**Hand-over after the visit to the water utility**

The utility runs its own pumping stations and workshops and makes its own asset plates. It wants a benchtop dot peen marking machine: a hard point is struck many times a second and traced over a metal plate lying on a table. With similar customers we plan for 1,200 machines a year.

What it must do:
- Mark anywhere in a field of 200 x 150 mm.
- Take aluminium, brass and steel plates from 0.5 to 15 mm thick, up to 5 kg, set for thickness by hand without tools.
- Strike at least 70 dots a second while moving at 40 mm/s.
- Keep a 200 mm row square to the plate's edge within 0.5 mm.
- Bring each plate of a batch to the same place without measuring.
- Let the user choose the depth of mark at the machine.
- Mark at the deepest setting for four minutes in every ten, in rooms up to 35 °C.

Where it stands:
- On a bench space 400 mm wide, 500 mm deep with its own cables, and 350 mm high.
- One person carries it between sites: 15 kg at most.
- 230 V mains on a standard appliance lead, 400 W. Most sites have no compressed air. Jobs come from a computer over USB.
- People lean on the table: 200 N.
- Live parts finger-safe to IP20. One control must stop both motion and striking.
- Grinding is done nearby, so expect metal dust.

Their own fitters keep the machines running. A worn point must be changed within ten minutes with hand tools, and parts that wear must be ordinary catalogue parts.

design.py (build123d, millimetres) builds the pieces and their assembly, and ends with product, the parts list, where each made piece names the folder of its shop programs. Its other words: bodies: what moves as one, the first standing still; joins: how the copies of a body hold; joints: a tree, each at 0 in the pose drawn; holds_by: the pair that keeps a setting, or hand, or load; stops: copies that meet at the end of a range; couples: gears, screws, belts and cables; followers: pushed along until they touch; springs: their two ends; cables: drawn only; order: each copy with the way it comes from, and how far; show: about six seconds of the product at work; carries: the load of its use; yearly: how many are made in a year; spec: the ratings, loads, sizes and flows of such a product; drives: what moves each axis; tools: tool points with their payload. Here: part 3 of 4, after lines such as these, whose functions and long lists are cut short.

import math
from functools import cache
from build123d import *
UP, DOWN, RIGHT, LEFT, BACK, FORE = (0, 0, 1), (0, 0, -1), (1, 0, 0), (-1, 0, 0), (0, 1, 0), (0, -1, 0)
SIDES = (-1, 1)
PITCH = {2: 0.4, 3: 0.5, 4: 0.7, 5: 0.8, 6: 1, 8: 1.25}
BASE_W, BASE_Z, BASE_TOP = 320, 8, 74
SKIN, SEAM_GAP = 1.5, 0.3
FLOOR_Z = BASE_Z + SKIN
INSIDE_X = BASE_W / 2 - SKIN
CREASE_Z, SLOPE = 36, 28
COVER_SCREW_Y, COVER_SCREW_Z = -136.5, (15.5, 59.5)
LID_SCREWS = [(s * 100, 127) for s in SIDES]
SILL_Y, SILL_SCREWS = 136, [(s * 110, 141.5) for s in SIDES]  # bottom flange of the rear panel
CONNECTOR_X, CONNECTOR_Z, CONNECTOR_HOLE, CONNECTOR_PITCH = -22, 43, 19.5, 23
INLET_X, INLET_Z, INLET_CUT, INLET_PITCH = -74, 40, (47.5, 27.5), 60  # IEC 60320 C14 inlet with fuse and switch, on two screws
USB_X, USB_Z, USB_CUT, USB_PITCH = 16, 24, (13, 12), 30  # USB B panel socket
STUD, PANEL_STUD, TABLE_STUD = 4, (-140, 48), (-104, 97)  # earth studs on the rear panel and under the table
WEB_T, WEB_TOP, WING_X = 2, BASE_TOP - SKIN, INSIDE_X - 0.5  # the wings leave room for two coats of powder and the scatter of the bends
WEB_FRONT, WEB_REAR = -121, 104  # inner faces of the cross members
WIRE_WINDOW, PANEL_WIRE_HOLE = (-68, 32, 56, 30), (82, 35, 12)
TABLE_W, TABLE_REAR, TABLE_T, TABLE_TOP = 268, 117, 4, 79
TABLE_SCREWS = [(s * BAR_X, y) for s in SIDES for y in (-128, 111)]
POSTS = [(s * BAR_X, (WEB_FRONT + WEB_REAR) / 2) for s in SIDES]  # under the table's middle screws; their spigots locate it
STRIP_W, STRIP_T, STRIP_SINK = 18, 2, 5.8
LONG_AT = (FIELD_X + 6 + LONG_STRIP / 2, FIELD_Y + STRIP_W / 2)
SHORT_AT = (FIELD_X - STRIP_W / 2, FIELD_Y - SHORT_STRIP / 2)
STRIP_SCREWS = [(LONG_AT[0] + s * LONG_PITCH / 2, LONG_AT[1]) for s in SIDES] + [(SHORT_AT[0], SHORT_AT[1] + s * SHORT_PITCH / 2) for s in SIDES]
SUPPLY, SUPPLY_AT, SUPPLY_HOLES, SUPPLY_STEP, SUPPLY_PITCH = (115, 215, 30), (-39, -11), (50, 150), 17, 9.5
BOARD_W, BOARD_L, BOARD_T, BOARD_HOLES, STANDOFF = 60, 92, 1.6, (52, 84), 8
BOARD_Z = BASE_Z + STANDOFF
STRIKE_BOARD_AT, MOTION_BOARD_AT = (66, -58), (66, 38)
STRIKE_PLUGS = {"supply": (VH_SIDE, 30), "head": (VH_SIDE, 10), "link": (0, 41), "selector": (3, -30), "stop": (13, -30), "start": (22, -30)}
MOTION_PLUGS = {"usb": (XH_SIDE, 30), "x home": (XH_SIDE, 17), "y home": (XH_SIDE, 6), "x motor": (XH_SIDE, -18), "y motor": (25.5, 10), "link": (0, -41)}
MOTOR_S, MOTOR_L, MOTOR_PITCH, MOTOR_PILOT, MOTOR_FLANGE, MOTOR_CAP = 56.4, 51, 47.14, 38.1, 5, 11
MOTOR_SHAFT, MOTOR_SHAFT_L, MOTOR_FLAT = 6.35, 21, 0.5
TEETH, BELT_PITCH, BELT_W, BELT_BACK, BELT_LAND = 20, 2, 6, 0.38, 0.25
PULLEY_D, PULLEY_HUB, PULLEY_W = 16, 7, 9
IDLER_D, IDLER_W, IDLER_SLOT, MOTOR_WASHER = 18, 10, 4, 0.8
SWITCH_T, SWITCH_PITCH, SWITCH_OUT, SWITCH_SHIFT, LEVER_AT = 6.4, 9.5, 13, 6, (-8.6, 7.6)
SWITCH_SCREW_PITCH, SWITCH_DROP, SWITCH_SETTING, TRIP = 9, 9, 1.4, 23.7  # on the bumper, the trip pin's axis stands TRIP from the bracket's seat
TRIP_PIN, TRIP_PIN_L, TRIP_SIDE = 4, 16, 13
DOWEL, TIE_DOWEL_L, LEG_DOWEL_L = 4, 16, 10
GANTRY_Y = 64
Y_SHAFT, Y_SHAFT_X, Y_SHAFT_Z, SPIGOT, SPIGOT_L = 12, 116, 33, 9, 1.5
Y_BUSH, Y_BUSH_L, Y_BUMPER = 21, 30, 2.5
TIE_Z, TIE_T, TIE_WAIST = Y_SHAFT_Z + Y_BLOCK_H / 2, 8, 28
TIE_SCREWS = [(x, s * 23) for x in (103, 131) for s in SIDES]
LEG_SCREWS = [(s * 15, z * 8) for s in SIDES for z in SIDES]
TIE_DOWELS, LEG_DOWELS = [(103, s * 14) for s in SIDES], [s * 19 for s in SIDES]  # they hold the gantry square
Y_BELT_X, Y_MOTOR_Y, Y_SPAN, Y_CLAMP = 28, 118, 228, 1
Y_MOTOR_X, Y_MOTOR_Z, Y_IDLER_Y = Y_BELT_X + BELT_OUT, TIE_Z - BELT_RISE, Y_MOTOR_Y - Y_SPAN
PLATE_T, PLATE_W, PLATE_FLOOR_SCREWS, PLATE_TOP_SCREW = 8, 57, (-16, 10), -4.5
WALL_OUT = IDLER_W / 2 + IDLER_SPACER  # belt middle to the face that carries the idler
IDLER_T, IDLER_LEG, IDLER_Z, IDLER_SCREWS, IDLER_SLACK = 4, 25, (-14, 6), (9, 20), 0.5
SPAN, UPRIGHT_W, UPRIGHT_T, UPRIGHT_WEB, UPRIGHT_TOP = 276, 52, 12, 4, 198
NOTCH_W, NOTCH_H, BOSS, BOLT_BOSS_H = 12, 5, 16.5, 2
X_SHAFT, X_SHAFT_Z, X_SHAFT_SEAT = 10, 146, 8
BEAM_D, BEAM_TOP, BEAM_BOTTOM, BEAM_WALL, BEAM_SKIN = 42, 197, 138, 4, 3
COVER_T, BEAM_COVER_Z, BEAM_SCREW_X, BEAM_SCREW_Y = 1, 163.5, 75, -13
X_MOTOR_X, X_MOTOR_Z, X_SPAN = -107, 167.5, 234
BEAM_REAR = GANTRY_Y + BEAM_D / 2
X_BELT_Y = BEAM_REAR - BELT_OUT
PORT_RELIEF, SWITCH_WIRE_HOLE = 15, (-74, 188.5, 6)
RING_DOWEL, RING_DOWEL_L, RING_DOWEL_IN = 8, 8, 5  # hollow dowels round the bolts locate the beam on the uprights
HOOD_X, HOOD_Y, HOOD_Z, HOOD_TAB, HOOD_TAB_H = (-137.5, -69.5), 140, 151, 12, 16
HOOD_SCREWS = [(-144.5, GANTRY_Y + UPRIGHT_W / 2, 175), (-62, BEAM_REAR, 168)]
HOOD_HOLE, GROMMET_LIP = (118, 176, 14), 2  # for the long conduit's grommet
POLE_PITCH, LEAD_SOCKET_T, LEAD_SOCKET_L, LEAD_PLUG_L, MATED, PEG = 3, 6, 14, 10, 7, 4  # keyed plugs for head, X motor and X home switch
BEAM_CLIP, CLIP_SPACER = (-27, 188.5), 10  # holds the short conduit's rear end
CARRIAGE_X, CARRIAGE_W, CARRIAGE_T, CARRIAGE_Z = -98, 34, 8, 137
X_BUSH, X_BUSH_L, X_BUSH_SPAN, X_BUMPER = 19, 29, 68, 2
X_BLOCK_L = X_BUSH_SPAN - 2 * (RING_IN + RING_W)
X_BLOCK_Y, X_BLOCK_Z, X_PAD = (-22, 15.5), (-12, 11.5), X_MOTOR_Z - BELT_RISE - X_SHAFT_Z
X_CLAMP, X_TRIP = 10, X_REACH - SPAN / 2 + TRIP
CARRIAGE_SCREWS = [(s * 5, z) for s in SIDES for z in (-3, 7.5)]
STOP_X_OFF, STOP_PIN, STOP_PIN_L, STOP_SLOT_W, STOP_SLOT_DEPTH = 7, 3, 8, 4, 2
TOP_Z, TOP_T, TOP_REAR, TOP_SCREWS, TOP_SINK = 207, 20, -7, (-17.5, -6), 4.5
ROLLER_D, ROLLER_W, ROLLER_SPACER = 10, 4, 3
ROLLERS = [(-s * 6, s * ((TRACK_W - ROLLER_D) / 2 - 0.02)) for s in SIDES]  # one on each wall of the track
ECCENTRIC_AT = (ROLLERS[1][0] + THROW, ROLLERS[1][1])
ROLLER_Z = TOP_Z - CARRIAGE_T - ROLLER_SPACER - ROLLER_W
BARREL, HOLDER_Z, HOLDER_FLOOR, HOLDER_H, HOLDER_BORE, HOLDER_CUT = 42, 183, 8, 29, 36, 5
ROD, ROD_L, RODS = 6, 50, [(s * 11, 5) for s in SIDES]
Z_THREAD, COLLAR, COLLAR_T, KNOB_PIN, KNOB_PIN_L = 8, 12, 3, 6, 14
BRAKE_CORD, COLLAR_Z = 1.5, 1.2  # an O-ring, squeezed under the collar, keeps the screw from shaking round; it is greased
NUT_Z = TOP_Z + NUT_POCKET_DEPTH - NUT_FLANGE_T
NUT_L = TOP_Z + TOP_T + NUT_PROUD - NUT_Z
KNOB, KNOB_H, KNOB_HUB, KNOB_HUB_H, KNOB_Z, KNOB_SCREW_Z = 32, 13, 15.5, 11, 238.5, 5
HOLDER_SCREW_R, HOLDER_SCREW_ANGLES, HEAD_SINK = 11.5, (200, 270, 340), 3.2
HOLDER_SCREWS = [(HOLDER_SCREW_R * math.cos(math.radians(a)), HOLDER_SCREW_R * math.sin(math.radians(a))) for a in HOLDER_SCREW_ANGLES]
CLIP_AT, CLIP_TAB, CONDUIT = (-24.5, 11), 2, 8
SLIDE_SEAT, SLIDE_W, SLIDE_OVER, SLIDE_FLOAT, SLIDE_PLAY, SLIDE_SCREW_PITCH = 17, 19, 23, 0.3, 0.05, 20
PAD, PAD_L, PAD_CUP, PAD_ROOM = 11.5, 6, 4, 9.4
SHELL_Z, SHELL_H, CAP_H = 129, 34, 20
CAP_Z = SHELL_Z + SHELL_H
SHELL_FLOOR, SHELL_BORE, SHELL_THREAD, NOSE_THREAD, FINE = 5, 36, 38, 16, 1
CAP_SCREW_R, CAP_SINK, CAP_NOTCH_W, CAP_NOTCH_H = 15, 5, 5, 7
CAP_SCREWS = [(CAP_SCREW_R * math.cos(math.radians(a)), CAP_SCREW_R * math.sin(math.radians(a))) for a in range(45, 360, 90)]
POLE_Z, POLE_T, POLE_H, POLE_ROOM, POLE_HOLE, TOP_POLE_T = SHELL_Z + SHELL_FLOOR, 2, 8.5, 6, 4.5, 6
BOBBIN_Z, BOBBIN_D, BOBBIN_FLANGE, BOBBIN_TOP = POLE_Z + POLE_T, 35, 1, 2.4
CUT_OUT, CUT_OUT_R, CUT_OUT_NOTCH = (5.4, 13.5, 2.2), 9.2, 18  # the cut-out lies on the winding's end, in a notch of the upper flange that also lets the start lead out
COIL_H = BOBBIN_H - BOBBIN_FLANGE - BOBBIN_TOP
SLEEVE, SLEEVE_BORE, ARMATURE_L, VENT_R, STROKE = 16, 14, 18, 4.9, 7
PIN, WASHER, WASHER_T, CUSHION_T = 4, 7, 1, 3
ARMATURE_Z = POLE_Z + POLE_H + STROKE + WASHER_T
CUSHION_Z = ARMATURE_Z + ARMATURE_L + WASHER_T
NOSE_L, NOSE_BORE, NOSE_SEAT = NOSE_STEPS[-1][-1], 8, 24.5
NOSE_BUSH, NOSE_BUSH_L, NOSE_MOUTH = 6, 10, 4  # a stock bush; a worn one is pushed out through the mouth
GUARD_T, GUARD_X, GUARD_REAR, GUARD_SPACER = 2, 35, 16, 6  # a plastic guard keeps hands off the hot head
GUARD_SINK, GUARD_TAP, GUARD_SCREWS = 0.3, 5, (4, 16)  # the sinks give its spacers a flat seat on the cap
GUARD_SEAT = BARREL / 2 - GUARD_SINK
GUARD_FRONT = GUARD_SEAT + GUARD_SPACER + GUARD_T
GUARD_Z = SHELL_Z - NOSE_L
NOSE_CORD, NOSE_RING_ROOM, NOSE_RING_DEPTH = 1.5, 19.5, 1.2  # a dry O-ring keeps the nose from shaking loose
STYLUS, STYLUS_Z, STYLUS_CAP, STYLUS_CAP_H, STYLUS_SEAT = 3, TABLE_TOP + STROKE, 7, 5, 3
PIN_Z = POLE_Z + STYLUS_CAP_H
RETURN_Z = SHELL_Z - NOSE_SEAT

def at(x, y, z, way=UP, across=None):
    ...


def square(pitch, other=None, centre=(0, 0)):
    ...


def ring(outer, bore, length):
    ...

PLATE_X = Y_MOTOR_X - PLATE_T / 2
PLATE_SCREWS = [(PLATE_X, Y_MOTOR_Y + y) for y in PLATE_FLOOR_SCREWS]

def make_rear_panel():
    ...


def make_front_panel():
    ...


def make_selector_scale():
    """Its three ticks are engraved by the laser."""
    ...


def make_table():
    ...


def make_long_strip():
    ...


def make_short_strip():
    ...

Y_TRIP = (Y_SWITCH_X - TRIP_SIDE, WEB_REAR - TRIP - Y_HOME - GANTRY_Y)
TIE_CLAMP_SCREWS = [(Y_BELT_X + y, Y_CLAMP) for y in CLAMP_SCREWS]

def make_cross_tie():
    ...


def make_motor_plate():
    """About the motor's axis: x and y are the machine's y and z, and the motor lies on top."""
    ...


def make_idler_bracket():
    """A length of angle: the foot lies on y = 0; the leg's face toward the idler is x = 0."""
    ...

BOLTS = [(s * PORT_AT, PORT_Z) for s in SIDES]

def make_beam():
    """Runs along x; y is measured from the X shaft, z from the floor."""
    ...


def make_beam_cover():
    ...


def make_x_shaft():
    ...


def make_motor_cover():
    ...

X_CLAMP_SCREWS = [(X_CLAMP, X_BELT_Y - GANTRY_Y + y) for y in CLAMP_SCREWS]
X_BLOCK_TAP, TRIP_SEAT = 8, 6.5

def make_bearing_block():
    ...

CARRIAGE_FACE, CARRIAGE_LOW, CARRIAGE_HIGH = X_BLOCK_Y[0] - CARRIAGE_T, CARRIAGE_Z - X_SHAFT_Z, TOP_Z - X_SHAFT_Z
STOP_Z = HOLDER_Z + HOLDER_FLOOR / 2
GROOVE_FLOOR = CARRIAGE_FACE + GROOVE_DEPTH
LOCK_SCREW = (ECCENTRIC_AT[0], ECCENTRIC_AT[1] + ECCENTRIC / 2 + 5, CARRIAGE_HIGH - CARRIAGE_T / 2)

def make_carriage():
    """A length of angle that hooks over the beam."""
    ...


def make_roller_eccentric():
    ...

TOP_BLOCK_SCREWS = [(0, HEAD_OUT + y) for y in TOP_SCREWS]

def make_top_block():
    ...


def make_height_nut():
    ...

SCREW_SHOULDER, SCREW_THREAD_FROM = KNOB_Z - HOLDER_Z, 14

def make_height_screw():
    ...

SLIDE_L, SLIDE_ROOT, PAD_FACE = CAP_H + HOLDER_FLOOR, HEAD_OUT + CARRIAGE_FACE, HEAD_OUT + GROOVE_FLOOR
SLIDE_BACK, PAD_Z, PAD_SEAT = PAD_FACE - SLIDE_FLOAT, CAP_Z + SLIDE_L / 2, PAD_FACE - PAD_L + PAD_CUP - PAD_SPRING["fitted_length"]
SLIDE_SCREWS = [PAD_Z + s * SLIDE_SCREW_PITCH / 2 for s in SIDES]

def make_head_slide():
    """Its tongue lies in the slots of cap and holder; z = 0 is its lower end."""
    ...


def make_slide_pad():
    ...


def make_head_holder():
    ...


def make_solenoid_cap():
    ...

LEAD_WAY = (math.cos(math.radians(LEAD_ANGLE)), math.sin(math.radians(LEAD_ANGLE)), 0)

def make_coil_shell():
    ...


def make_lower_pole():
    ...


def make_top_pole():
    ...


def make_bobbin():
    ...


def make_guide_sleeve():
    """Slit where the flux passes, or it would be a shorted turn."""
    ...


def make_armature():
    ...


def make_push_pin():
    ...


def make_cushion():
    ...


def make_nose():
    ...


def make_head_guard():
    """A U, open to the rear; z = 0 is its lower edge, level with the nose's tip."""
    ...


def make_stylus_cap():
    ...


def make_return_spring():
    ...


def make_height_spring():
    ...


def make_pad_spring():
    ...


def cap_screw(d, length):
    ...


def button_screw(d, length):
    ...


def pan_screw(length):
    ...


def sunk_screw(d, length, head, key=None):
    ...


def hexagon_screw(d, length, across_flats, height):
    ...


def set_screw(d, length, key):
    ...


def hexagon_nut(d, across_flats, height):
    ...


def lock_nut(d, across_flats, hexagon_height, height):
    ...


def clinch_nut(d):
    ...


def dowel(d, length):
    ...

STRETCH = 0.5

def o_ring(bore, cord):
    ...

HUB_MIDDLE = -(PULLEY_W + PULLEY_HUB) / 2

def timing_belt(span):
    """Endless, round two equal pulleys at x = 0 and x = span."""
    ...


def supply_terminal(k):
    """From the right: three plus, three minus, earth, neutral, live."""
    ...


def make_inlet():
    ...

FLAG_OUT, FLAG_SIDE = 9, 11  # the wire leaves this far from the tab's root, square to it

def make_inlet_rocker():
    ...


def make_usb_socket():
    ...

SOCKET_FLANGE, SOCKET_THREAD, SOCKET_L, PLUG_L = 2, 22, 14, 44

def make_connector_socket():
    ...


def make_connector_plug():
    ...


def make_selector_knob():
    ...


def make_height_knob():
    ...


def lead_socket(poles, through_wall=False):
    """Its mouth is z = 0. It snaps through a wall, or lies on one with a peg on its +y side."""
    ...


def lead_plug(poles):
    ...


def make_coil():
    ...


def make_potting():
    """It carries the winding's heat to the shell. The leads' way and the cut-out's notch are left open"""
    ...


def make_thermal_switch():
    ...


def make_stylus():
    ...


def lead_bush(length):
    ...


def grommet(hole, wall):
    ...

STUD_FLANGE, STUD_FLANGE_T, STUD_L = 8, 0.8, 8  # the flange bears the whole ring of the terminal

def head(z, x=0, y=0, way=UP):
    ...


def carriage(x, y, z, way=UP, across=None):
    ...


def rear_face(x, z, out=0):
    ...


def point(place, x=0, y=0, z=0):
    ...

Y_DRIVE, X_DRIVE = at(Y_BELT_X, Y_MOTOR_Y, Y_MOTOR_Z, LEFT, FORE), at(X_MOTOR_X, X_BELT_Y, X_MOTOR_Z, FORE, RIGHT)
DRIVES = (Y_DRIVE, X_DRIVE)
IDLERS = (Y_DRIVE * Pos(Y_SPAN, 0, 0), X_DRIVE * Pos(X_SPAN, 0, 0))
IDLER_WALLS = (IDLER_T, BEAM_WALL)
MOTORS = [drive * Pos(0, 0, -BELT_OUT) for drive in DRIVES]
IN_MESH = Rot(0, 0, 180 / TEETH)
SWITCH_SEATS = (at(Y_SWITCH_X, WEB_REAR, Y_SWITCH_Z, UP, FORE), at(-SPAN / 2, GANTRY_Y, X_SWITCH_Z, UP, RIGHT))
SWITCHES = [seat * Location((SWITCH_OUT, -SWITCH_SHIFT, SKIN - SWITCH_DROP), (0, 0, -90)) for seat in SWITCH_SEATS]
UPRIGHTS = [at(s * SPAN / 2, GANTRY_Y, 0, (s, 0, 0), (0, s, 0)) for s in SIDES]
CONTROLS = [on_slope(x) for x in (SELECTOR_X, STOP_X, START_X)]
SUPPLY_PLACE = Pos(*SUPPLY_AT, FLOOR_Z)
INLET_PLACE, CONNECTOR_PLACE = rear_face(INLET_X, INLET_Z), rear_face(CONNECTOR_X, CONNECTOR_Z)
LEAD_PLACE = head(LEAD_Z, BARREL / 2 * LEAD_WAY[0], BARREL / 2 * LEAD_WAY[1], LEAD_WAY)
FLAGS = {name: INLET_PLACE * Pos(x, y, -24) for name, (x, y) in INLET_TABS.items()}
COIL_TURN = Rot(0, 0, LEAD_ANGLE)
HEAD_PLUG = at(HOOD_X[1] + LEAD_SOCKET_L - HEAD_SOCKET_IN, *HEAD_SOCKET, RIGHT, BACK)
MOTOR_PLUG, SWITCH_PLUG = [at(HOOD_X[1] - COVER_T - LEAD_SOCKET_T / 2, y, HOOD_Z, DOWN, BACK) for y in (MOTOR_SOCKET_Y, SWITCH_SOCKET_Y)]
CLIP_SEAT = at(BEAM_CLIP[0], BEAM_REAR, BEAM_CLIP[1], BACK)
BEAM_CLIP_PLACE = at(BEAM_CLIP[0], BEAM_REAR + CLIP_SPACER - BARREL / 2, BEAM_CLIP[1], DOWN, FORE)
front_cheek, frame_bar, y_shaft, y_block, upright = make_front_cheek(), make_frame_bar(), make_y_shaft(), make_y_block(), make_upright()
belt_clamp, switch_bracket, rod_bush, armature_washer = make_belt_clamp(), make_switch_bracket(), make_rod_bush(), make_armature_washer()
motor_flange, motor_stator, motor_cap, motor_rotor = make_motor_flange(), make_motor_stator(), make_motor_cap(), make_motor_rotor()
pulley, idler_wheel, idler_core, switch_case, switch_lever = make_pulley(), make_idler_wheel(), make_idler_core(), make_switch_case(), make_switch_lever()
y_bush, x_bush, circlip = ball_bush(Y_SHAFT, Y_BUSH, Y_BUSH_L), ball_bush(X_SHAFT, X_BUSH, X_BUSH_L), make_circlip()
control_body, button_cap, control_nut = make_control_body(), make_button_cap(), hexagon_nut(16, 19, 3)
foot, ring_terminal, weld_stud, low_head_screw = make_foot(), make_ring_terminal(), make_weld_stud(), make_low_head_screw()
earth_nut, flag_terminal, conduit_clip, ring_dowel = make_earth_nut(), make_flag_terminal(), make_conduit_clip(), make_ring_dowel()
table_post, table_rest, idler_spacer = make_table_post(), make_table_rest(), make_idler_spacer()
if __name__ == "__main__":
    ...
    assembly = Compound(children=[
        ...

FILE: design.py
        at(Y_MOTOR_X - PLATE_T, Y_MOTOR_Y, Y_MOTOR_Z, RIGHT, BACK) * make_motor_plate(),  # Motor plate-1
        *[place * button_screw(4, 8) for place in [at(x, y, BASE_Z, DOWN) for x, y in PLATE_SCREWS] + [Pos(PLATE_X, Y_MOTOR_Y + PLATE_TOP_SCREW, WEB_TOP)]],  # Plate screw
        Pos(Y_BELT_X + WALL_OUT, WEB_FRONT, Y_MOTOR_Z) * make_idler_bracket(),  # Idler bracket-1
        *[at(Y_BELT_X + WALL_OUT + x, WEB_FRONT - WEB_T, Y_MOTOR_Z, FORE) * button_screw(4, 6) for x in IDLER_SCREWS],  # Bracket screw
        *[place * motor_flange for place in MOTORS],  # Motor flange
        *[place * motor_stator for place in MOTORS],  # Motor stator
        *[place * motor_cap for place in MOTORS],  # Motor cap
        *[place * IN_MESH * motor_rotor for place in MOTORS],  # Motor rotor
        *[MOTORS[1] * at(x, y, -MOTOR_FLANGE, DOWN) * ring(9, 4.3, MOTOR_WASHER) for x, y in square(MOTOR_PITCH)],  # Motor washer
        *[place * at(x, y, -MOTOR_FLANGE - under, DOWN) * cap_screw(4, 10) for place, under in zip(MOTORS, (0, MOTOR_WASHER)) for x, y in square(MOTOR_PITCH)],  # Motor screw
        *[place * IN_MESH * pulley for place in DRIVES],  # Pulley
        *[place * IN_MESH * at(0, MOTOR_SHAFT / 2 - MOTOR_FLAT + 5, HUB_MIDDLE, BACK) * set_screw(3, 5, 1.5) for place in DRIVES],  # Pulley screw
        *[place * IN_MESH * idler_wheel for place in IDLERS],  # Idler wheel
        *[place * idler_core for place in IDLERS],  # Idler core
        *[place * Pos(0, 0, -WALL_OUT) * idler_spacer for place in IDLERS],  # Idler spacer
        *[place * Pos(0, 0, IDLER_W / 2) * hexagon_screw(5, 35, 8, 3.5) for place in IDLERS],  # Idler screw
        *[place * at(0, 0, -WALL_OUT - wall, DOWN) * ring(10, 5.3, 1) for place, wall in zip(IDLERS, IDLER_WALLS)],  # Idler washer
        *[place * at(0, 0, -WALL_OUT - wall - 1, DOWN) * lock_nut(5, 8, 4.7, 6.2) for place, wall in zip(IDLERS, IDLER_WALLS)],  # Idler nut
        Y_DRIVE * timing_belt(Y_SPAN),  # Y belt-1
        X_DRIVE * timing_belt(X_SPAN),  # X belt-1
        at(Y_BELT_X, GANTRY_Y + Y_CLAMP, TIE_Z, DOWN, BACK) * belt_clamp,  # Belt clamp-1
        carriage(X_CLAMP, X_BELT_Y - GANTRY_Y, X_PAD, UP, RIGHT) * belt_clamp,  # Belt clamp-2
        *[Pos(x, GANTRY_Y + y, TIE_Z + TIE_T) * cap_screw(3, 12) for x, y in TIE_CLAMP_SCREWS],  # Y clamp screw
        *[carriage(x, y, X_BLOCK_Z[0], DOWN) * button_screw(3, 35) for x, y in X_CLAMP_SCREWS],  # X clamp screw
        *[seat * switch_bracket for seat in SWITCH_SEATS],  # Switch bracket
        *[seat * at(SKIN, s * SWITCH_SCREW_PITCH / 2, 0, RIGHT) * clinch_nut(3) for seat in SWITCH_SEATS for s in SIDES],  # Switch bracket nut
        *[SWITCH_SEATS[0] * at(-WEB_T, s * SWITCH_SCREW_PITCH / 2, 0, LEFT) * pan_screw(6) for s in SIDES],  # Y bracket screw
        *[SWITCH_SEATS[1] * at(-UPRIGHT_WEB, s * SWITCH_SCREW_PITCH / 2, 0, LEFT) * pan_screw(8) for s in SIDES],  # X bracket screw
        *[place * switch_case for place in SWITCHES],  # Home switch
        *[place * switch_lever for place in SWITCHES],  # Switch lever
        *[place * Pos(s * SWITCH_PITCH / 2, 0, SWITCH_T) * cap_screw(2, 10) for place in SWITCHES for s in SIDES],  # Switch screw
        *[place * at(s * SWITCH_PITCH / 2, 0, -SKIN, DOWN) * hexagon_nut(2, 4, 1.6) for place in SWITCHES for s in SIDES],  # Switch nut
        Pos(Y_TRIP[0], GANTRY_Y + Y_TRIP[1], TIE_Z + 0.5) * dowel(TRIP_PIN, TRIP_PIN_L),  # Trip pin-1
        carriage(X_TRIP, -TRIP_SIDE, X_BLOCK_Z[1] - TRIP_SEAT) * dowel(TRIP_PIN, TRIP_PIN_L),  # Trip pin-2
        *[at(s * Y_SHAFT_X, GANTRY_Y, Y_SHAFT_Z, UP, (s, 0, 0)) * y_block for s in SIDES],  # Y block
        *[at(s * Y_SHAFT_X, GANTRY_Y, Y_SHAFT_Z, way) * y_bush for way in (FORE, BACK) for s in SIDES],  # Y bush
        Pos(0, GANTRY_Y, TIE_Z) * make_cross_tie(),  # Cross tie-1
        *[Pos(s * x, GANTRY_Y + y, TIE_Z + TIE_T) * button_screw(4, 16) for s in SIDES for x, y in TIE_SCREWS],  # Tie screw
        *[Pos(s * x, GANTRY_Y + y, TIE_Z + TIE_T - TIE_DOWEL_L) * dowel(DOWEL, TIE_DOWEL_L) for s in SIDES for x, y in TIE_DOWELS],  # Tie dowel
        *[place * upright for place in UPRIGHTS],  # Upright
        *[place * Pos(y, Y_SHAFT_Z + z, UPRIGHT_WEB) * cap_screw(5, 12) for place in UPRIGHTS for y, z in LEG_SCREWS],  # Leg screw
        *[place * Pos(y, Y_SHAFT_Z, UPRIGHT_WEB - LEG_DOWEL_L) * dowel(DOWEL, LEG_DOWEL_L) for place in UPRIGHTS for y in LEG_DOWELS],  # Leg dowel
        *[place * Pos(y, z, -RING_DOWEL_IN) * ring_dowel for place in UPRIGHTS for y, z in BOLTS],  # Ring dowel
        *[place * Pos(y, z, UPRIGHT_WEB + BOLT_BOSS_H) * cap_screw(6, 22) for place in UPRIGHTS for y, z in BOLTS],  # Beam bolt
        Pos(0, GANTRY_Y, 0) * make_beam(),  # Beam-1
        Pos(0, GANTRY_Y, 0) * make_beam_cover(),  # Beam cover-1
        *[Pos(s * BEAM_SCREW_X, GANTRY_Y + BEAM_SCREW_Y, BEAM_TOP) * low_head_screw for s in SIDES],  # Beam cover screw
        at(0, GANTRY_Y, X_SHAFT_Z, RIGHT) * make_x_shaft(),  # X shaft-1
        *[at(s * (SPAN - X_BUMPER) / 2, GANTRY_Y, X_SHAFT_Z, RIGHT) * o_ring(X_SHAFT - STRETCH, X_BUMPER) for s in SIDES],  # X bumper
        Location() * make_motor_cover(),  # Motor cover-1
        *[at(x, y + COVER_T, z, BACK) * cap_screw(3, 6) for x, y, z in HOOD_SCREWS],  # Motor cover screw
        at(HOOD_X[1], *HOOD_HOLE[:2], RIGHT) * grommet(HOOD_HOLE[2], COVER_T),  # Large grommet-1
        HEAD_PLUG * lead_socket(4, through_wall=True),  # Head socket-1
        MOTOR_PLUG * lead_socket(4),  # Motor socket-1
        SWITCH_PLUG * lead_socket(2),  # Switch socket-1
        *[place * lead_plug(4) for place in (HEAD_PLUG, MOTOR_PLUG)],  # Lead plug
        SWITCH_PLUG * lead_plug(2),  # Switch plug-1
        CLIP_SEAT * ring(6, 3.2, CLIP_SPACER),  # Clip spacer-1
        CLIP_SEAT * Pos(0, 0, CLIP_SPACER + CLIP_TAB) * pan_screw(16),  # Spacer screw-1
        carriage(0, 0, 0, UP, RIGHT) * make_bearing_block(),  # Bearing block-1
        *[carriage(s * (X_BUSH_SPAN / 2 - X_BUSH_L), 0, 0, (s, 0, 0)) * x_bush for s in SIDES],  # X bush
        *[carriage(s * (X_BLOCK_L / 2 + 0.05), 0, 0, (s, 0, 0), (0, s, 0)) * circlip for s in SIDES],  # Circlip
        carriage(0, 0, 0, UP, RIGHT) * make_carriage(),  # Carriage-1
        *[carriage(x, GROOVE_FLOOR, z, FORE) * sunk_screw(4, 10, 8.96, 2.5) for x, z in CARRIAGE_SCREWS],  # Carriage screw
        *[carriage(x, y, ROLLER_Z - X_SHAFT_Z) * ring(5.2, 3, ROLLER_W) for x, y in ROLLERS],  # Roller inner ring
        *[carriage(x, y, ROLLER_Z - X_SHAFT_Z) * ring(ROLLER_D, 5.3, ROLLER_W) for x, y in ROLLERS],  # Roller outer ring
        *[carriage(x, y, ROLLER_Z + ROLLER_W - X_SHAFT_Z) * ring(5, 3.2, ROLLER_SPACER) for x, y in ROLLERS],  # Roller spacer
        *[carriage(x, y, ROLLER_Z - X_SHAFT_Z, DOWN) * button_screw(3, 12) for x, y in ROLLERS],  # Roller screw
        carriage(*ECCENTRIC_AT, CARRIAGE_HIGH - CARRIAGE_T, UP, LEFT) * make_roller_eccentric(),  # Roller eccentric-1
        carriage(*LOCK_SCREW, BACK) * set_screw(3, 5, 1.5),  # Eccentric screw-1
        head(TOP_Z) * make_top_block(),  # Top block-1
        *[head(TOP_Z + TOP_T - TOP_SINK, x, y) * cap_screw(5, 22) for x, y in TOP_BLOCK_SCREWS],  # Top block screw
        head(NUT_Z) * make_height_nut(),  # Height nut-1
        *[head(TOP_Z + TOP_T, x, y) * rod_bush for x, y in RODS],  # Rod bush
        head(HOLDER_Z) * make_height_screw(),  # Height screw-1
        head(HOLDER_Z + COLLAR_Z / 2) * o_ring(COLLAR - 2 * BRAKE_CORD, BRAKE_CORD),  # Brake ring-1
        head(KNOB_Z) * make_height_knob(),  # Height knob-1
        head(KNOB_Z + KNOB_SCREW_Z, -KNOB_PIN / 2 - 3.98, 0, LEFT) * set_screw(4, 4, 2),  # Knob screw-1
        head(HOLDER_Z + HOLDER_FLOOR) * make_height_spring(),  # Height spring-1
        head(HOLDER_Z) * make_head_holder(),  # Head holder-1
        *[head(HOLDER_Z, x, y) * dowel(ROD, ROD_L) for x, y in RODS],  # Guide rod
        *[head(HOLDER_Z + HOLDER_FLOOR - HEAD_SINK, x, y) * cap_screw(3, 10) for x, y in HOLDER_SCREWS],  # Holder screw
        head(CAP_Z) * make_head_slide(),  # Head slide-1
        *[head(z, 0, SLIDE_BACK - 0.04, BACK) * sunk_screw(3, 12, 6.72, 2) for z in SLIDE_SCREWS],  # Slide screw
        head(STOP_Z, STOP_X_OFF, SLIDE_SEAT, BACK) * dowel(STOP_PIN, STOP_PIN_L),  # Stop pin-1
        head(PAD_Z, 0, PAD_SEAT, BACK) * make_pad_spring(),  # Pad spring-1
        head(PAD_Z, 0, PAD_FACE - PAD_L, BACK) * make_slide_pad(),  # Slide pad-1
        *[place * conduit_clip for place in (head(STOP_Z), BEAM_CLIP_PLACE)],  # Conduit clip
        head(STOP_Z, -BARREL / 2 - CLIP_TAB, 0, LEFT) * pan_screw(6),  # Clip screw-1
        head(CAP_Z) * make_solenoid_cap(),  # Solenoid cap-1

        *[head(HOLDER_Z - CAP_SINK, x, y) * cap_screw(3, 20) for x, y in CAP_SCREWS],  # Cap screw
        head(CUSHION_Z) * make_cushion(),  # Cushion-1
        head(SHELL_Z) * make_coil_shell(),  # Coil shell-1
        LEAD_PLACE * lead_bush((BARREL - SHELL_BORE) / 2 - 0.2),  # Lead grommet-1
        at(SWITCH_WIRE_HOLE[0], BEAM_REAR, SWITCH_WIRE_HOLE[1], BACK) * lead_bush(BEAM_WALL + 1),  # Beam grommet-1
        at(PANEL_WIRE_HOLE[0], WEB_FRONT, PANEL_WIRE_HOLE[1], BACK) * grommet(PANEL_WIRE_HOLE[2], WEB_T),  # Panel grommet-1
        head(POLE_Z) * make_lower_pole(),  # Lower pole-1
        head(CAP_Z - TOP_POLE_T) * make_top_pole(),  # Top pole-1
        head(BOBBIN_Z) * COIL_TURN * make_bobbin(),  # Bobbin-1
        head(BOBBIN_Z + BOBBIN_FLANGE) * make_coil(),  # Coil-1
        head(BOBBIN_Z + BOBBIN_FLANGE + COIL_H) * COIL_TURN * Pos(CUT_OUT_R, 0, 0) * make_thermal_switch(),  # Thermal switch-1
        head(BOBBIN_Z + BOBBIN_FLANGE) * COIL_TURN * make_potting(),  # Potting-1
        head(BOBBIN_Z) * make_guide_sleeve(),  # Guide sleeve-1
        head(ARMATURE_Z) * make_armature(),  # Armature-1
        head(PIN_Z) * make_push_pin(),  # Push pin-1
        *[head(z) * armature_washer for z in (ARMATURE_Z - WASHER_T, ARMATURE_Z + ARMATURE_L)],  # Armature washer
        head(SHELL_Z) * make_nose(),  # Nose-1
        head(SHELL_Z + NOSE_RING_DEPTH / 2) * o_ring(NOSE_THREAD, NOSE_CORD),  # Nose ring-1
        head(SHELL_Z - NOSE_SEAT - NOSE_BUSH_L) * ring(NOSE_BUSH, STYLUS + 0.03, NOSE_BUSH_L),  # Nose bush-1
        *[head(CAP_Z + z, 0, -GUARD_SEAT, FORE) * ring(6, 3.2, GUARD_SPACER) for z in GUARD_SCREWS],  # Guard spacer
        head(GUARD_Z) * make_head_guard(),  # Head guard-1
        *[head(CAP_Z + z, 0, -GUARD_FRONT, FORE) * pan_screw(12) for z in GUARD_SCREWS],  # Guard screw
        head(RETURN_Z) * make_return_spring(),  # Return spring-1
        head(STYLUS_Z) * make_stylus(),  # Stylus-1
        head(POLE_Z) * make_stylus_cap(),  # Stylus cap-1
        Location() * make_rear_panel(),  # Rear panel-1
        *[Pos(x, y, FLOOR_Z + SKIN) * clinch_nut(3) for x, y in SILL_SCREWS],  # Sill nut
        *[CONNECTOR_PLACE * at(x, y, -SKIN, DOWN) * clinch_nut(3) for x, y in square(CONNECTOR_PITCH)],  # Connector nut
        *[place * pan_screw(5) for place in [Pos(x, y, BASE_TOP) for x, y in LID_SCREWS] + [at(x, y, BASE_Z, DOWN) for x, y in SILL_SCREWS]],  # Rear panel screw
        INLET_PLACE * make_inlet(),  # Mains inlet-1
        INLET_PLACE * Pos(14, 0, 0) * make_inlet_rocker(),  # Mains rocker-1
        *[INLET_PLACE * at(s * INLET_PITCH / 2, 0, -SKIN, DOWN) * clinch_nut(3) for s in SIDES],  # Inlet nut
        *[INLET_PLACE * Pos(s * INLET_PITCH / 2, 0, 3) * pan_screw(8) for s in SIDES],  # Inlet screw
        *[place * flag_terminal for place in FLAGS.values()],  # Inlet terminal
        rear_face(USB_X, USB_Z, -SKIN) * make_usb_socket(),  # USB socket-1
        *[rear_face(USB_X + s * USB_PITCH / 2, USB_Z) * pan_screw(6) for s in SIDES],  # USB screw
        CONNECTOR_PLACE * make_connector_socket(),  # Connector socket-1
        *[CONNECTOR_PLACE * Pos(x, y, SOCKET_FLANGE) * pan_screw(6) for x, y in square(CONNECTOR_PITCH)],  # Connector screw
        CONNECTOR_PLACE * make_connector_plug(),  # Connector plug-1
        Location() * make_front_panel(),  # Front panel-1
        *[at(x, 0, 0, RIGHT, BACK) * front_cheek for x in (-BASE_W / 2, INSIDE_X)],  # Front cheek
        *[at(s * BASE_W / 2, COVER_SCREW_Y, z, (s, 0, 0)) * pan_screw(6) for s in SIDES for z in COVER_SCREW_Z],  # Front cover screw
        CONTROLS[0] * make_selector_scale(),  # Selector scale-1
        CONTROLS[0] * control_body,  # Selector body-1
        CONTROLS[0] * make_selector_knob(),  # Selector knob-1
        CONTROLS[1] * control_body,  # Stop button body-1
        CONTROLS[1] * button_cap,  # Stop button-1
        CONTROLS[2] * control_body,  # Start button body-1
        CONTROLS[2] * button_cap,  # Start button-1
        *[place * Pos(0, 0, -SKIN - 3) * control_nut for place in CONTROLS],  # Control nut
        *[at(x, y, WEB_TOP, UP, (math.copysign(1, x), 0, 0)) * table_rest for x, y in TABLE_SCREWS],  # Table rest
        Pos(0, 0, TABLE_TOP - TABLE_T) * make_table(),  # Table-1
        *[Pos(x, y, TABLE_TOP) * pan_screw(10) for x, y in TABLE_SCREWS],  # Table screw
        *[Pos(x, y, TABLE_TOP) * button_screw(3, 12) for x, y in POSTS],  # Post screw
        Pos(*LONG_AT, TABLE_TOP) * make_long_strip(),  # Long strip-1
        Location((*SHORT_AT, TABLE_TOP), (0, 0, 90)) * make_short_strip(),  # Short strip-1
        *[Pos(x, y, TABLE_TOP + STRIP_T - 0.1) * sunk_screw(3, 6, 5.6) for x, y in STRIP_SCREWS],  # Strip screw
    ])


def copies(name, first, last=None):
    """Name-1 to Name-first, or Name-first to Name-last."""
    return [f"{name}-{k}" for k in (range(first, last + 1) if last else range(1, first + 1))]


def one(*names, copy=1):
    return [f"{name}-{copy}" for name in names]


def thread(male, d, start, end, pitch=None):
    start, end = [p if isinstance(p, (list, tuple)) else (0, 0, p) for p in (start, end)]
    return {"male": male, "d": d, "pitch": pitch or PITCH[d], "from": list(start), "to": list(end)}


def put(what, way=UP, travel=40, **more):
    return {"put": [what] if isinstance(what, str) else what, "from": list(way), "travel": travel, **more}


def bought(name, material, finish, grams, **more):
    return {"bought": name, "material": material, "finish": finish, "grams": grams, **more}


BLUE, BLACK, MATT = "#0a78d8 paint", "#18181b paint", "#1c1c1f anodised aluminium"
SHEET, ALLOY, FREE_STEEL, SHAFT_STEEL = "steel DC01", "aluminium 6061-T6", "free-cutting steel 11SMnPb30", "hardened shaft steel"
MADE = {
    "Base tub": (SHEET, BLUE), "Rear panel": (SHEET, BLUE), "Front panel": (SHEET, BLUE), "Front cheek": (SHEET, BLUE),
    "Selector scale": ("aluminium 5052-H32", MATT), "Front member": (SHEET, BLUE), "Rear member": (SHEET, BLUE), "Frame bar": ("mild steel S235", "zinc steel"),
    "Table": ("mild steel S235", BLACK), "Long strip": ("stainless steel 304", "stainless steel"), "Short strip": ("stainless steel 304", "stainless steel"),
    "Strike board": ("FR4", "green"), "Motion board": ("FR4", "green"),
    "Y shaft": (SHAFT_STEEL, "ground steel"), "Y block": (ALLOY, "aluminium"), "Cross tie": ("mild steel S235", "zinc steel"), "Motor plate": (ALLOY, "aluminium"),
    "Idler bracket": ("mild steel S235", "zinc steel"), "Belt clamp": (ALLOY, "aluminium"), "Switch bracket": (SHEET, "zinc steel"),
    "Upright": ("aluminium A380", BLACK), "Beam": ("aluminium 6063-T6", MATT), "Beam cover": (SHEET, BLACK), "X shaft": (SHAFT_STEEL, "ground steel"), "Motor cover": (SHEET, BLUE),
    "Bearing block": (ALLOY, MATT), "Carriage": (ALLOY, MATT), "Top block": (ALLOY, MATT), "Height nut": ("brass C360", "brass"), "Rod bush": ("acetal (POM)", "black plastic"),
    "Height screw": (FREE_STEEL, "blackened steel"), "Height spring": ("spring steel", "steel"), "Head holder": (ALLOY, MATT), "Solenoid cap": (ALLOY, "#e0a810 anodised aluminium"),
    "Coil shell": (FREE_STEEL, "nickel"), "Lower pole": (FREE_STEEL, "zinc steel"), "Top pole": (FREE_STEEL, "zinc steel"), "Bobbin": ("phenolic laminate", "brown plastic"),
    "Guide sleeve": ("brass C360", "brass"), "Armature": (FREE_STEEL, "steel"), "Push pin": ("stainless steel 303", "stainless steel"), "Armature washer": ("brass C360", "brass"),
    "Cushion": ("rubber NBR", "black rubber"), "Nose": ("aluminium 7075-T6", "#b8103c anodised aluminium"), "Head guard": ("polycarbonate (PC)", "black plastic"),
    "Stylus cap": ("steel C45", "steel"), "Return spring": ("spring steel", "steel"),
    "Head slide": ("brass C360", "brass"), "Slide pad": ("brass C360", "brass"), "Pad spring": ("spring steel", "steel"), "Roller eccentric": (FREE_STEEL, "blackened steel"),
    "Idler spacer": ("mild steel S235", "zinc steel"), "Table post": (FREE_STEEL, "blackened steel"), "Table rest": ("mild steel S235", "blackened steel"),
}
MADE_THREADS = {
    "Height nut": [thread(False, Z_THREAD, 0, NUT_L)], "Height screw": [thread(True, Z_THREAD, SCREW_THREAD_FROM, SCREW_SHOULDER)],
    "Coil shell": [thread(False, NOSE_THREAD, NOSE_RING_DEPTH, SHELL_FLOOR, FINE), thread(False, SHELL_THREAD, SHELL_H - TOP_POLE_T, SHELL_H, FINE)],
    "Top pole": [thread(True, SHELL_THREAD, 0, TOP_POLE_T, FINE)], "Nose": [thread(True, NOSE_THREAD, 1.5, SHELL_FLOOR, FINE)],
}
BRIGHT_SCREWS = {
    "Foot screw": "ISO7380 M4x8", "Supply screw": "ISO7380 M4x5", "Board screw": "ISO7045 M3x6", "Floor screw": "ISO7380 M4x6", "Plate screw": "ISO7380 M4x8",
    "Bracket screw": "ISO7380 M4x6", "Y bracket screw": "ISO7045 M3x6", "X bracket screw": "ISO7045 M3x8", "Tie screw": "ISO7380 M4x16", "Motor cover screw": "ISO4762 M3x6", "Cap screw": "ISO4762 M3x20",
    "Clip screw": "ISO7045 M3x6", "Rear panel screw": "ISO7045 M3x5", "USB screw": "ISO7045 M3x6", "Connector screw": "ISO7045 M3x6", "Front cover screw": "ISO7045 M3x6",
    "Table screw": "ISO7045 M3x10", "Standoff": f"STANDOFF M3x{STANDOFF}", "Earth stud": "STUD M4x10", "Inlet screw": "ISO7045 M3x8", "Spacer screw": "ISO7045 M3x16", "Guard screw": "ISO7045 M3x12",
    "Idler screw": "ISO4017 M5x35", "Idler washer": "ISO7089 M5", "Idler nut": "ISO7040 M5", "Motor washer": "ISO7089 M4", "Switch nut": "ISO4032 M2",
    **{name: "CLINCH M4" for name in ("Foot nut", "Floor nut")},
    **{name: "CLINCH M3" for name in ("Ledge nut", "Cover nut", "Sill nut", "Connector nut", "Inlet nut", "Switch bracket nut")},
}
BLACK_SCREWS = {
    "Bar screw": "ISO4762 M4x12", "Shaft screw": "ISO4762 M6x12", "Motor screw": "ISO4762 M4x10", "Pulley screw": "ISO4026 M3x5",
    "Y clamp screw": "ISO4762 M3x12", "X clamp screw": "ISO7380 M3x35", "Switch screw": "ISO4762 M2x10", "Leg screw": "ISO4762 M5x12", "Beam bolt": "ISO4762 M6x22",
    "Carriage screw": "ISO10642 M4x10", "Roller screw": "ISO7380 M3x12", "Top block screw": "ISO4762 M5x22", "Knob screw": "ISO4026 M4x4",
    "Holder screw": "ISO4762 M3x10", "Slide screw": "ISO10642 M3x12", "Eccentric screw": "ISO4026 M3x5", "Post screw": "ISO7380 M3x12",
}
MOTOR = "NEMA stepper motor 23, 56 x 51, D shaft 6.35, 0.8 N m, 1.5 A"
IDLER = "timing idler GT2, 20 teeth, 6 mm belt, flanges 18, on two ball bearings, bore 5"
ROLLER = "ball bearing 623-2RS, 3 x 10 x 4, sealed on both sides"
SWITCH = "lever limit switch 20 x 10, 5 A, solder lugs"
INLET = "IEC C14 mains inlet module with 3.15 A slow fuse and two-pole switch, screwed, 250 V 10 A"
SELECTOR = "selector switch 16 mm, 3 detented positions, 3 A"
STOP, START = "push button 16 mm, red, momentary, normally closed, 3 A", "push button 16 mm, green, momentary, normally open, 3 A"
BOUGHT = {
    "Foot": bought("rubber foot 20 x 8 with steel washer, screw hole M4", "rubber", "black rubber", 3),
    "Weld stud": bought(f"earthing weld stud M{STUD}x{STUD_L} with wide flange {STUD_FLANGE} x {STUD_FLANGE_T}", "steel", "copper", 1, threads=[thread(True, STUD, STUD_FLANGE_T, STUD_L)]),
    "Earth terminal": bought("ring terminal M4, 1.5 mm2", "copper", "tin", 0.8),
    "Earth nut": bought("K-lock nut M4 with captive toothed washer", "steel", "zinc steel", 0.9, threads=[thread(False, STUD, 0, 4)]),
    "Inlet terminal": bought("insulated flag receptacle 4.8 x 0.8, 1.5 mm2", "pa6", "red plastic", 0.7),
    "Power supply": bought("switch-mode power supply in a vented case with fan, 230 V AC to 24 V DC, 350 W, 14.6 A", "aluminium", "aluminium", 760, threads=[thread(False, 4, (x, y, 0), (x, y, 4)) for x, y in square(*SUPPLY_HOLES)]),
    "Shaft washer": bought("large washer ISO 7093 M6", "steel", "zinc steel", 2.8),
    "Y bumper": {"bought": f"ORING {Y_SHAFT - STRETCH}x{Y_BUMPER}"}, "X bumper": {"bought": f"ORING {X_SHAFT - STRETCH}x{X_BUMPER}"},
    "Brake ring": {"bought": f"ORING {COLLAR - 2 * BRAKE_CORD:g}x{BRAKE_CORD}"}, "Nose ring": {"bought": f"ORING {NOSE_THREAD}x{NOSE_CORD}"},
    "Motor flange": bought(MOTOR, "die-cast aluminium", "aluminium", 45), "Motor stator": bought(MOTOR, "laminated steel", "black paint", 400),
    "Motor cap": bought(MOTOR, "die-cast aluminium", "aluminium", 50), "Motor rotor": bought(MOTOR, "steel", "ground steel", 135),
    "Pulley": bought("timing pulley GT2, 20 teeth, 6 mm belt, bore 6.35", "aluminium 6061", "aluminium", 5.5, threads=[thread(False, 3, (0, MOTOR_SHAFT / 2, HUB_MIDDLE), (0, PULLEY_D / 2, HUB_MIDDLE))]),
    "Idler wheel": bought(IDLER, "aluminium 6061", "aluminium", 2), "Idler core": bought(IDLER, "bearing steel", "steel", 2.5),
    "Y belt": bought(f"timing belt round-tooth 2 mm, 6 wide, endless, {2 * (Y_SPAN + TEETH)} long", "rubber", "black rubber", 3.7, flexible=True),
    "X belt": bought(f"timing belt round-tooth 2 mm, 6 wide, endless, {2 * (X_SPAN + TEETH)} long", "rubber", "black rubber", 3.8, flexible=True),
    "Home switch": bought(SWITCH, "pbt", "black plastic", 1.6), "Switch lever": bought(SWITCH, "stainless steel 301", "stainless steel", 0.15),
    "Trip pin": {"bought": f"ISO2338 {TRIP_PIN}x{TRIP_PIN_L}"}, "Guide rod": bought(f"hardened dowel pin {ROD} m6 x {ROD_L}, steel, ISO 8734", "hardened steel, 60 HRC", "ground steel", 11.1),
    "Tie dowel": {"bought": f"ISO2338 {DOWEL}x{TIE_DOWEL_L}"}, "Leg dowel": {"bought": f"ISO2338 {DOWEL}x{LEG_DOWEL_L}"}, "Stop pin": {"bought": f"ISO2338 {STOP_PIN}x{STOP_PIN_L}"},
    "Ring dowel": bought(f"hollow dowel {RING_DOWEL} x {RING_DOWEL_L} for an M6 screw, ground", "steel", "ground steel", 1.1),
    "Beam cover screw": bought("ultra-low-head socket screw M3x5, head 6 x 0.8", "steel", "blackened steel", 0.4, threads=[thread(True, 3, 0, -5)]),
    "Y bush": bought("linear ball bush 12 x 21 x 30, sealed at both ends, 410 N", "bearing steel", "ground steel", 32),
    "X bush": bought("linear ball bush 10 x 19 x 29, sealed at both ends, 372 N", "bearing steel", "ground steel", 30),
    "Circlip": bought("shaft circlip DIN 471 19 x 1.2", "spring steel", "steel", 1.2),
    "Roller inner ring": bought(ROLLER, "bearing steel", "steel", 0.4), "Roller outer ring": bought(ROLLER, "bearing steel", "steel", 1.2),
    "Roller spacer": bought("steel spacer M3 x 3, outside 5", "steel", "zinc steel", 0.3),
    "Clip spacer": bought(f"aluminium spacer M3 x {CLIP_SPACER}, outside 6", "aluminium", "aluminium", 0.5),
    "Guard spacer": bought(f"nylon spacer M3 x {GUARD_SPACER}, outside 6", "pa6", "black plastic", 0.1),
    "Filter mat": bought("nylon filter mat 3 thick with self-adhesive edge, cut to 55 x 40", "pa6", "black plastic", 1),
    "Nose bush": bought(f"sintered bronze bush {STYLUS} x {NOSE_BUSH} x {NOSE_BUSH_L}", "sintered bronze", "bronze", 1.4),
    **{name: bought(f"wire-to-wire {kind}, {POLE_PITCH} mm pitch, keyed and latched, 8.5 A", "pa6", "black plastic", 1.2) for name, kind in (
        ("Head socket", "panel socket, 4 poles"), ("Motor socket", "socket with mounting peg, 4 poles"), ("Switch socket", "socket with mounting peg, 2 poles"),
        ("Lead plug", "plug, 4 poles"), ("Switch plug", "plug, 2 poles"))},
    "Height knob": bought("knurled knob 32, bore 6, with M4 set screw hole", "bakelite", "#2c2c2e plastic", 18, threads=[thread(False, 4, (-KNOB_HUB / 2, 0, KNOB_SCREW_Z), (-KNOB_PIN / 2, 0, KNOB_SCREW_Z))]),
    "Conduit clip": bought("nylon P-clip 8 mm, 8 wide, M3", "pa6", "white plastic", 0.5),
    **{name: bought(f"push-in rubber cable bush for a 6 mm hole, bore 4, {wall:g} mm wall", "rubber", "black rubber", 0.2) for name, wall in (("Lead grommet", (BARREL - SHELL_BORE) / 2), ("Beam grommet", BEAM_WALL))},
    **{name: bought(f"rubber grommet for a {hole} mm hole, {hole} x {hole - 2 * GROMMET_LIP}, {wall} mm panel", "rubber", "black rubber", 0.9, flexible=True)
       for name, hole, wall in (("Panel grommet", PANEL_WIRE_HOLE[2], WEB_T), ("Large grommet", HOOD_HOLE[2], COVER_T))},
    "Wire clip": bought("self-adhesive nylon cable clip 3 mm, base 10 x 10", "pa6", "white plastic", 0.2),
    "Coil": bought("enamelled copper wire 0.8, class H, 180 turns, 0.5 ohm, pulsed at 24 V", "copper wire", "copper", 66),
    "Potting": bought("heat-conducting epoxy potting resin, 1.2 W/(m K), class F", "epoxy", "black plastic", 4),
    "Thermal switch": bought("thermal cut-out 110 C, normally closed, 13.5 x 5.4", "pbt", "white plastic", 0.5),
    "Stylus": bought("tungsten carbide rod 3 x 51, ground, 90 degree point", "tungsten carbide", "dark grey steel", 5.2),
    "Mains inlet": bought(INLET, "pa6", "black plastic", 27), "Mains rocker": bought(INLET, "pc", "red plastic", 1.5),
    "USB socket": bought("USB B panel socket with lead, M3 at 30", "pvc", "black plastic", 12, threads=[thread(False, 3, (s * USB_PITCH / 2, 0, 0), (s * USB_PITCH / 2, 0, -7)) for s in SIDES]),
    "Connector socket": bought("circular flange socket, shell 20, 12 pins, 10 A", "zinc", "#4a5226 paint", 28, threads=[thread(True, SOCKET_THREAD, 5, SOCKET_L, 1.5)]),
    "Connector plug": bought("circular cable plug, shell 20, 12 pins, 10 A, keyed", "zinc", "#4a5226 paint", 55, threads=[thread(False, SOCKET_THREAD, 5, SOCKET_L, 1.5)]),
    **{body: bought(unit, "pbt", "black plastic", 6, threads=[thread(True, 16, 0, -12, FINE)]) for body, unit in (("Selector body", SELECTOR), ("Stop button body", STOP), ("Start button body", START))},
    "Selector knob": bought(SELECTOR, "pbt", "black plastic", 2), "Stop button": bought(STOP, "pc", "#e0283c plastic", 1), "Start button": bought(START, "pc", "#20c890 plastic", 1),
    "Control nut": bought("panel nut M16 x 1", "pbt", "black plastic", 0.5, threads=[thread(False, 16, 0, 3, FINE)]),
    "Strip screw": bought("countersunk screw DIN 965 M3x6, cross recess", "steel", "zinc steel", 0.4, threads=[thread(True, 3, -1.3, -6)]),
}

DRIVE_PARTS = ("Motor flange", "Motor stator", "Motor cap", "Idler core", "Idler spacer", "Idler screw", "Idler washer", "Idler nut", "Switch bracket", "Home switch")
SLOPE_OUT = [0, -math.cos(math.radians(SLOPE)), math.sin(math.radians(SLOPE))]
SLOPE_IN = [-v for v in SLOPE_OUT]


def drive_steps(k, way, side):
    """Motor and pulley of drive k; way points from the motor to its belt."""
    back = [-v for v in way]
    return [{"group": f"motor {k}", "steps": [put(one("Motor flange", "Motor stator", "Motor cap", "Motor rotor", copy=k)), put(f"Pulley-{k}", way, 25), put(f"Pulley screw-{k}", side, 10)]},
            put(f"@motor {k}", back, 30), *[put(copies("Motor washer", 4), back, 50)] * (k == 2), put(copies("Motor screw", 4 * k - 3, 4 * k), back, 50)]


def idler_steps(k, way):
    back = [-v for v in way]
    return [put(f"Idler spacer-{k}", way), put(one("Idler core", "Idler wheel", copy=k), DOWN), put(f"Idler screw-{k}", way), put(f"Idler washer-{k}", back), put(f"Idler nut-{k}", back)]


def switch_steps(k, way):
    pair = lambda name: copies(name, 2 * k - 1, 2 * k)
    return {"group": f"switch {k}", "steps": [put(f"Switch bracket-{k}"), put(pair("Switch bracket nut"), way), put(one("Home switch", "Switch lever", copy=k)), put(pair("Switch screw")), put(pair("Switch nut"), DOWN)]}


def both_sides(name, count, travel=40):
    return [put(copies(name, count), LEFT, travel), put(copies(name, count + 1, 2 * count), RIGHT, travel)]


SET_SCREW_WAYS = [[round(b - a, 4) for a, b in zip(point(drive), point(drive * IN_MESH, 0, 1))] for drive in DRIVES]
ORDER = [
    put("Base tub-1"), put(copies("Foot nut", 4)), put(copies("Standoff", 8) + copies("Earth stud", 4), DOWN), put(copies("Foot", 4), DOWN), put(copies("Foot screw", 4), DOWN), put(copies("Filter mat", 2), DOWN),
    put("Power supply-1", UP, 80), put(copies("Supply screw", 4), DOWN), put(one("Strike board", "Motion board"), UP, 80), put(copies("Board screw", 8)),
    {"group": "y idler", "steps": [put("Idler bracket-1"), *idler_steps(1, LEFT)]},
    {"group": "front member", "steps": [
        put("Front member-1"), put(copies("Floor nut", 3), UP, 10), put(copies("Ledge nut", 2), DOWN, 10), put(copies("Cover nut", 2), RIGHT, 10), put(copies("Cover nut", 3, 4), LEFT, 10),
        put("Panel grommet-1", BACK), put("@y idler", BACK), put(copies("Bracket screw", 2), FORE)]},
    put("@front member", FORE, 90), put(copies("Floor screw", 3), DOWN),
    {"group": "hook", "steps": [
        put("Carriage-1"), put("Roller eccentric-1"), put("Eccentric screw-1", BACK), put(copies("Roller spacer", 2), DOWN),
        *[put(one("Roller inner ring", "Roller outer ring", copy=k), DOWN) for k in (1, 2)], put(copies("Roller screw", 2), DOWN)]},
    {"group": "bearing block", "steps": [put("Bearing block-1"), *both_sides("X bush", 1), *both_sides("Circlip", 1), put("Trip pin-2")]},
    switch_steps(2, RIGHT),
    {"group": "left upright", "steps": [put("Upright-1"), put(copies("Ring dowel", 2), RIGHT), put("@switch 2", RIGHT), put(copies("X bracket screw", 2), LEFT)]},
    {"group": "right upright", "steps": [put("Upright-2"), put(copies("Ring dowel", 3, 4), LEFT)]},
    *[{"group": f"y block {k}", "steps": [put(f"Y block-{k}"), put(f"Y bush-{k}", FORE), put(f"Y bush-{k + 2}", BACK), put(copies("Tie dowel", 2 * k - 1, 2 * k))]} for k in (1, 2)],
    {"group": "tie", "steps": [put("Cross tie-1"), put("Trip pin-1"), put(["@y block 1"], DOWN), put(["@y block 2"], DOWN), put(copies("Tie screw", 8))]},
    {"group": "motor cover", "steps": [put("Motor cover-1"), put(one("Large grommet", "Head socket"), RIGHT), put(one("Motor socket", "Switch socket"), LEFT, 20)]},
    {"group": "gantry", "steps": [
        put("Beam-1"), put("Beam grommet-1", BACK), *drive_steps(2, FORE, SET_SCREW_WAYS[1]), *idler_steps(2, FORE), {"put": ["X belt-1"], "in_place": "wound"},
        {"put": ["Belt clamp-2"], "path": [[0, 0, 2], [0, -50, 0]]}, put("@bearing block", DOWN), put(copies("X clamp screw", 2), DOWN),
        put("Beam cover-1"), put(copies("Beam cover screw", 2)), put("@hook", UP, 80), put(copies("Carriage screw", 4), FORE),
        put("X shaft-1", RIGHT, 310), *both_sides("X bumper", 1), put("@left upright", LEFT), put("@right upright", RIGHT), *both_sides("Beam bolt", 2),
        put("@tie", DOWN), *both_sides("Leg dowel", 2), *both_sides("Leg screw", 4),
        put("@motor cover", BACK, 70), put(copies("Motor cover screw", 2), BACK), put(["Lead plug-2", "Switch plug-1"], DOWN, 20),
        put(copies("Y shaft", 2), FORE, 240), put(copies("Y bumper", 2), FORE), put(copies("Y bumper", 3, 4), BACK)]},
    put("@gantry", BACK, 320), put(copies("Shaft washer", 2), FORE), put(copies("Shaft screw", 2), FORE),
    *[step for k in (1, 2) for step in ({"group": f"bar {k}", "steps": [put(f"Frame bar-{k}"), put(f"Table post-{k}")]}, put(f"@bar {k}", BACK, 280))],
    put(copies("Bar screw", 2), FORE),  # the bars are tightened with a gauge on their posts, which sets the table square to the Y shafts
    switch_steps(1, FORE),
    {"group": "rear member", "steps": [
        put("Rear member-1"), put(copies("Floor nut", 4, 6), UP, 10), put(copies("Ledge nut", 3, 6), DOWN, 10), put("Wire clip-1", FORE), put("@switch 1", FORE), put(copies("Y bracket screw", 2), BACK)]},
    {"put": ["@rear member"], "path": [[0, 2, 0], [0, 0, 13], [0, 90, 0]]}, put(copies("Floor screw", 4, 6), DOWN), put(copies("Shaft washer", 3, 4), BACK), put(copies("Shaft screw", 3, 4), BACK), put(copies("Bar screw", 3, 4), BACK),
    put(copies("Earth terminal", 3), UP, 15), put(copies("Earth nut", 3), UP, 15),
    {"group": "y motor", "steps": [put("Motor plate-1"), *drive_steps(1, LEFT, SET_SCREW_WAYS[0])]},
    put("@y motor", BACK, 70), put(copies("Plate screw", 2), DOWN), put("Plate screw-3"), {"put": ["Y belt-1"], "in_place": "wound"},
    {"put": ["Belt clamp-1"], "path": [[0, 0, -2], [0, -40, 0], [-40, 0, 0], [0, 0, 200]]}, put(copies("Y clamp screw", 2)),
    {"group": "armature", "steps": [put("Armature-1"), put("Push pin-1"), put("Armature washer-1", DOWN), put("Armature washer-2")]},
    {"group": "stylus", "steps": [put("Stylus cap-1"), put("Stylus-1", DOWN)]},
    {"group": "nose", "steps": [put("Nose-1"), put("Nose bush-1", UP, 50), put("Nose ring-1"), put("Return spring-1"), put("@stylus", UP, 60)]},
    {"group": "coil", "steps": [put("Bobbin-1"), {"put": ["Coil-1"], "in_place": "wound"}, put("Thermal switch-1")]},
    {"group": "holder", "steps": [put("Head holder-1"), put(copies("Guide rod", 2)), put("Height screw-1", DOWN, 80), put("Conduit clip-1", LEFT), put("Clip screw-1", LEFT)]},
    {"group": "slide", "steps": [put("Head slide-1"), put("Stop pin-1", BACK)]},
    {"group": "top block", "steps": [put("Top block-1"), put("Height nut-1", DOWN), put(copies("Rod bush", 2))]},
    {"group": "head", "steps": [
        put("Coil shell-1"), put("Lower pole-1"), put("@coil"), put("Lead grommet-1", LEAD_WAY), {"put": ["Potting-1"], "in_place": "poured"}, put("Top pole-1"),
        put("Guide sleeve-1"), put("@armature"), put("Cushion-1"), put("Solenoid cap-1"), put(copies("Cap screw", 4)), put("@nose", DOWN), put("Brake ring-1"), put("@holder"),
        put("@slide", BACK), put(copies("Slide screw", 2), BACK), put(copies("Holder screw", 3)), put("Pad spring-1", BACK), put("Slide pad-1", BACK),
        put("Height spring-1", UP, 70), put("@top block", UP, 60), put("Height knob-1"), put("Knob screw-1", LEFT)]},
    {"group": "rear panel", "steps": [
        put("Rear panel-1"), put(copies("Sill nut", 2), UP, 10), put(copies("Connector nut", 4) + copies("Inlet nut", 2), FORE), put("Weld stud-1", FORE), put("Earth terminal-5", FORE), put("Earth nut-5", FORE),
        put(one("Mains inlet", "Mains rocker"), BACK), put(copies("Inlet screw", 2), BACK), put(copies("Inlet terminal", 3), FORE), put("USB socket-1", FORE), put(copies("USB screw", 2), BACK),
        put("Connector socket-1", BACK), put(copies("Connector screw", 4), BACK), put("Filter mat-3", BACK)]},
    {"group": "front cover", "steps": [
        put("Front panel-1"), *both_sides("Front cheek", 1), put("Selector scale-1", SLOPE_OUT), put(one("Selector body", "Selector knob"), SLOPE_OUT),
        put(one("Stop button body", "Stop button"), SLOPE_OUT), put(one("Start button body", "Start button"), SLOPE_OUT), put(copies("Control nut", 3), SLOPE_IN)]},
    put("@front cover", FORE, 60), *both_sides("Front cover screw", 2),
    {"group": "table", "steps": [put("Table-1"), put("Weld stud-2", DOWN), put("Earth terminal-6", DOWN), put("Earth nut-6", DOWN)]},
    put(copies("Table rest", 4), UP, 20), {"put": ["@table"], "path": [[0, 0, 14], [0, -260, 0]]}, put(copies("Table screw", 4) + copies("Post screw", 2), UP, 15),
    put("Earth terminal-4", UP, 15), put("Earth nut-4", UP, 15),  # the table's lead is drawn back through the rear member, and its slack is laid there
    put("@rear panel", BACK), put(copies("Rear panel screw", 2)), put(copies("Rear panel screw", 3, 4), DOWN), put("Connector plug-1", BACK),
    put(one("Long strip", "Short strip"), UP, 10), put(copies("Strip screw", 4), UP, 10),
    put("@head", UP, 140), put(copies("Top block screw", 2)),  # the dovetail places the head; the top block follows its rods and is tightened last
    put("Clip spacer-1", BACK, 20), put("Conduit clip-2", BACK, 20), put("Spacer screw-1", BACK, 20), put("Lead plug-1", RIGHT, 20),
    put(copies("Guard spacer", 2), FORE, 20), put("Head guard-1", FORE, 60), put(copies("Guard screw", 2), FORE, 20),
]


def cable(d, finish, body, *points):
    """A lead through points of one body; a point may name another body first."""
    places = [(p[0], p[1:]) if isinstance(p[0], str) else (body, p) for p in points]
    spots = [Vector(*p) for _, p in places]
    ways = [((spots[k] - spots[max(k - 1, 0)]).normalized() if k else Vector()) + ((spots[k + 1] - spots[k]).normalized() if k + 1 < len(spots) else Vector()) for k in range(len(spots))]
    return {"d": d, "finish": finish, "through": [[on, [round(v, 2) for v in p], [round(v, 3) for v in way.normalized()]] for (on, p), way in zip(places, ways)]}


def wire(d, finish, body, *corners):
    """Straight runs between the corners, joined by bends of 3.3 diameters' radius."""
    spots = [Vector(*p) for p in corners]
    ways = [(b - a).normalized() for a, b in zip(spots, spots[1:])]
    through = [(spots[0], ways[0])]
    for spot, arrive, leave in zip(spots[1:], ways, ways[1:]):
        reach = 3.3 * d * math.tan(math.radians(arrive.get_angle(leave)) / 2)
        through += [(spot - arrive * reach, arrive), (spot + leave * reach, leave)]
    return {"d": d, "finish": finish, "through": [[body, [round(v, 2) for v in p], [round(v, 3) for v in way]] for p, way in through + [(spots[-1], ways[-1])]]}


def plug(board, name, rise, x=None, aside=0):
    """A point over a board's header, or out in the cable way at x."""
    centre, plugs = {"strike": (STRIKE_BOARD_AT, STRIKE_PLUGS), "motion": (MOTION_BOARD_AT, MOTION_PLUGS)}[board]
    return x or centre[0] + plugs[name][0], centre[1] + plugs[name][1] + aside, BOARD_Z + BOARD_T + rise


def from_the_left(board, name, lane, aside=0):
    rise = 5 if board == "strike" else 3.5
    return plug(board, name, rise, lane, aside), plug(board, name, rise, None, aside)


def from_above(board, name, rise):
    return plug(board, name, rise), plug(board, name, 7)


def terminal(k, out=0):
    x, y, z = supply_terminal(k)
    return point(SUPPLY_PLACE, x, y + out, z + 3.6)


def inlet(name, out=0):
    return point(FLAGS[name], -out, 0, -FLAG_OUT)
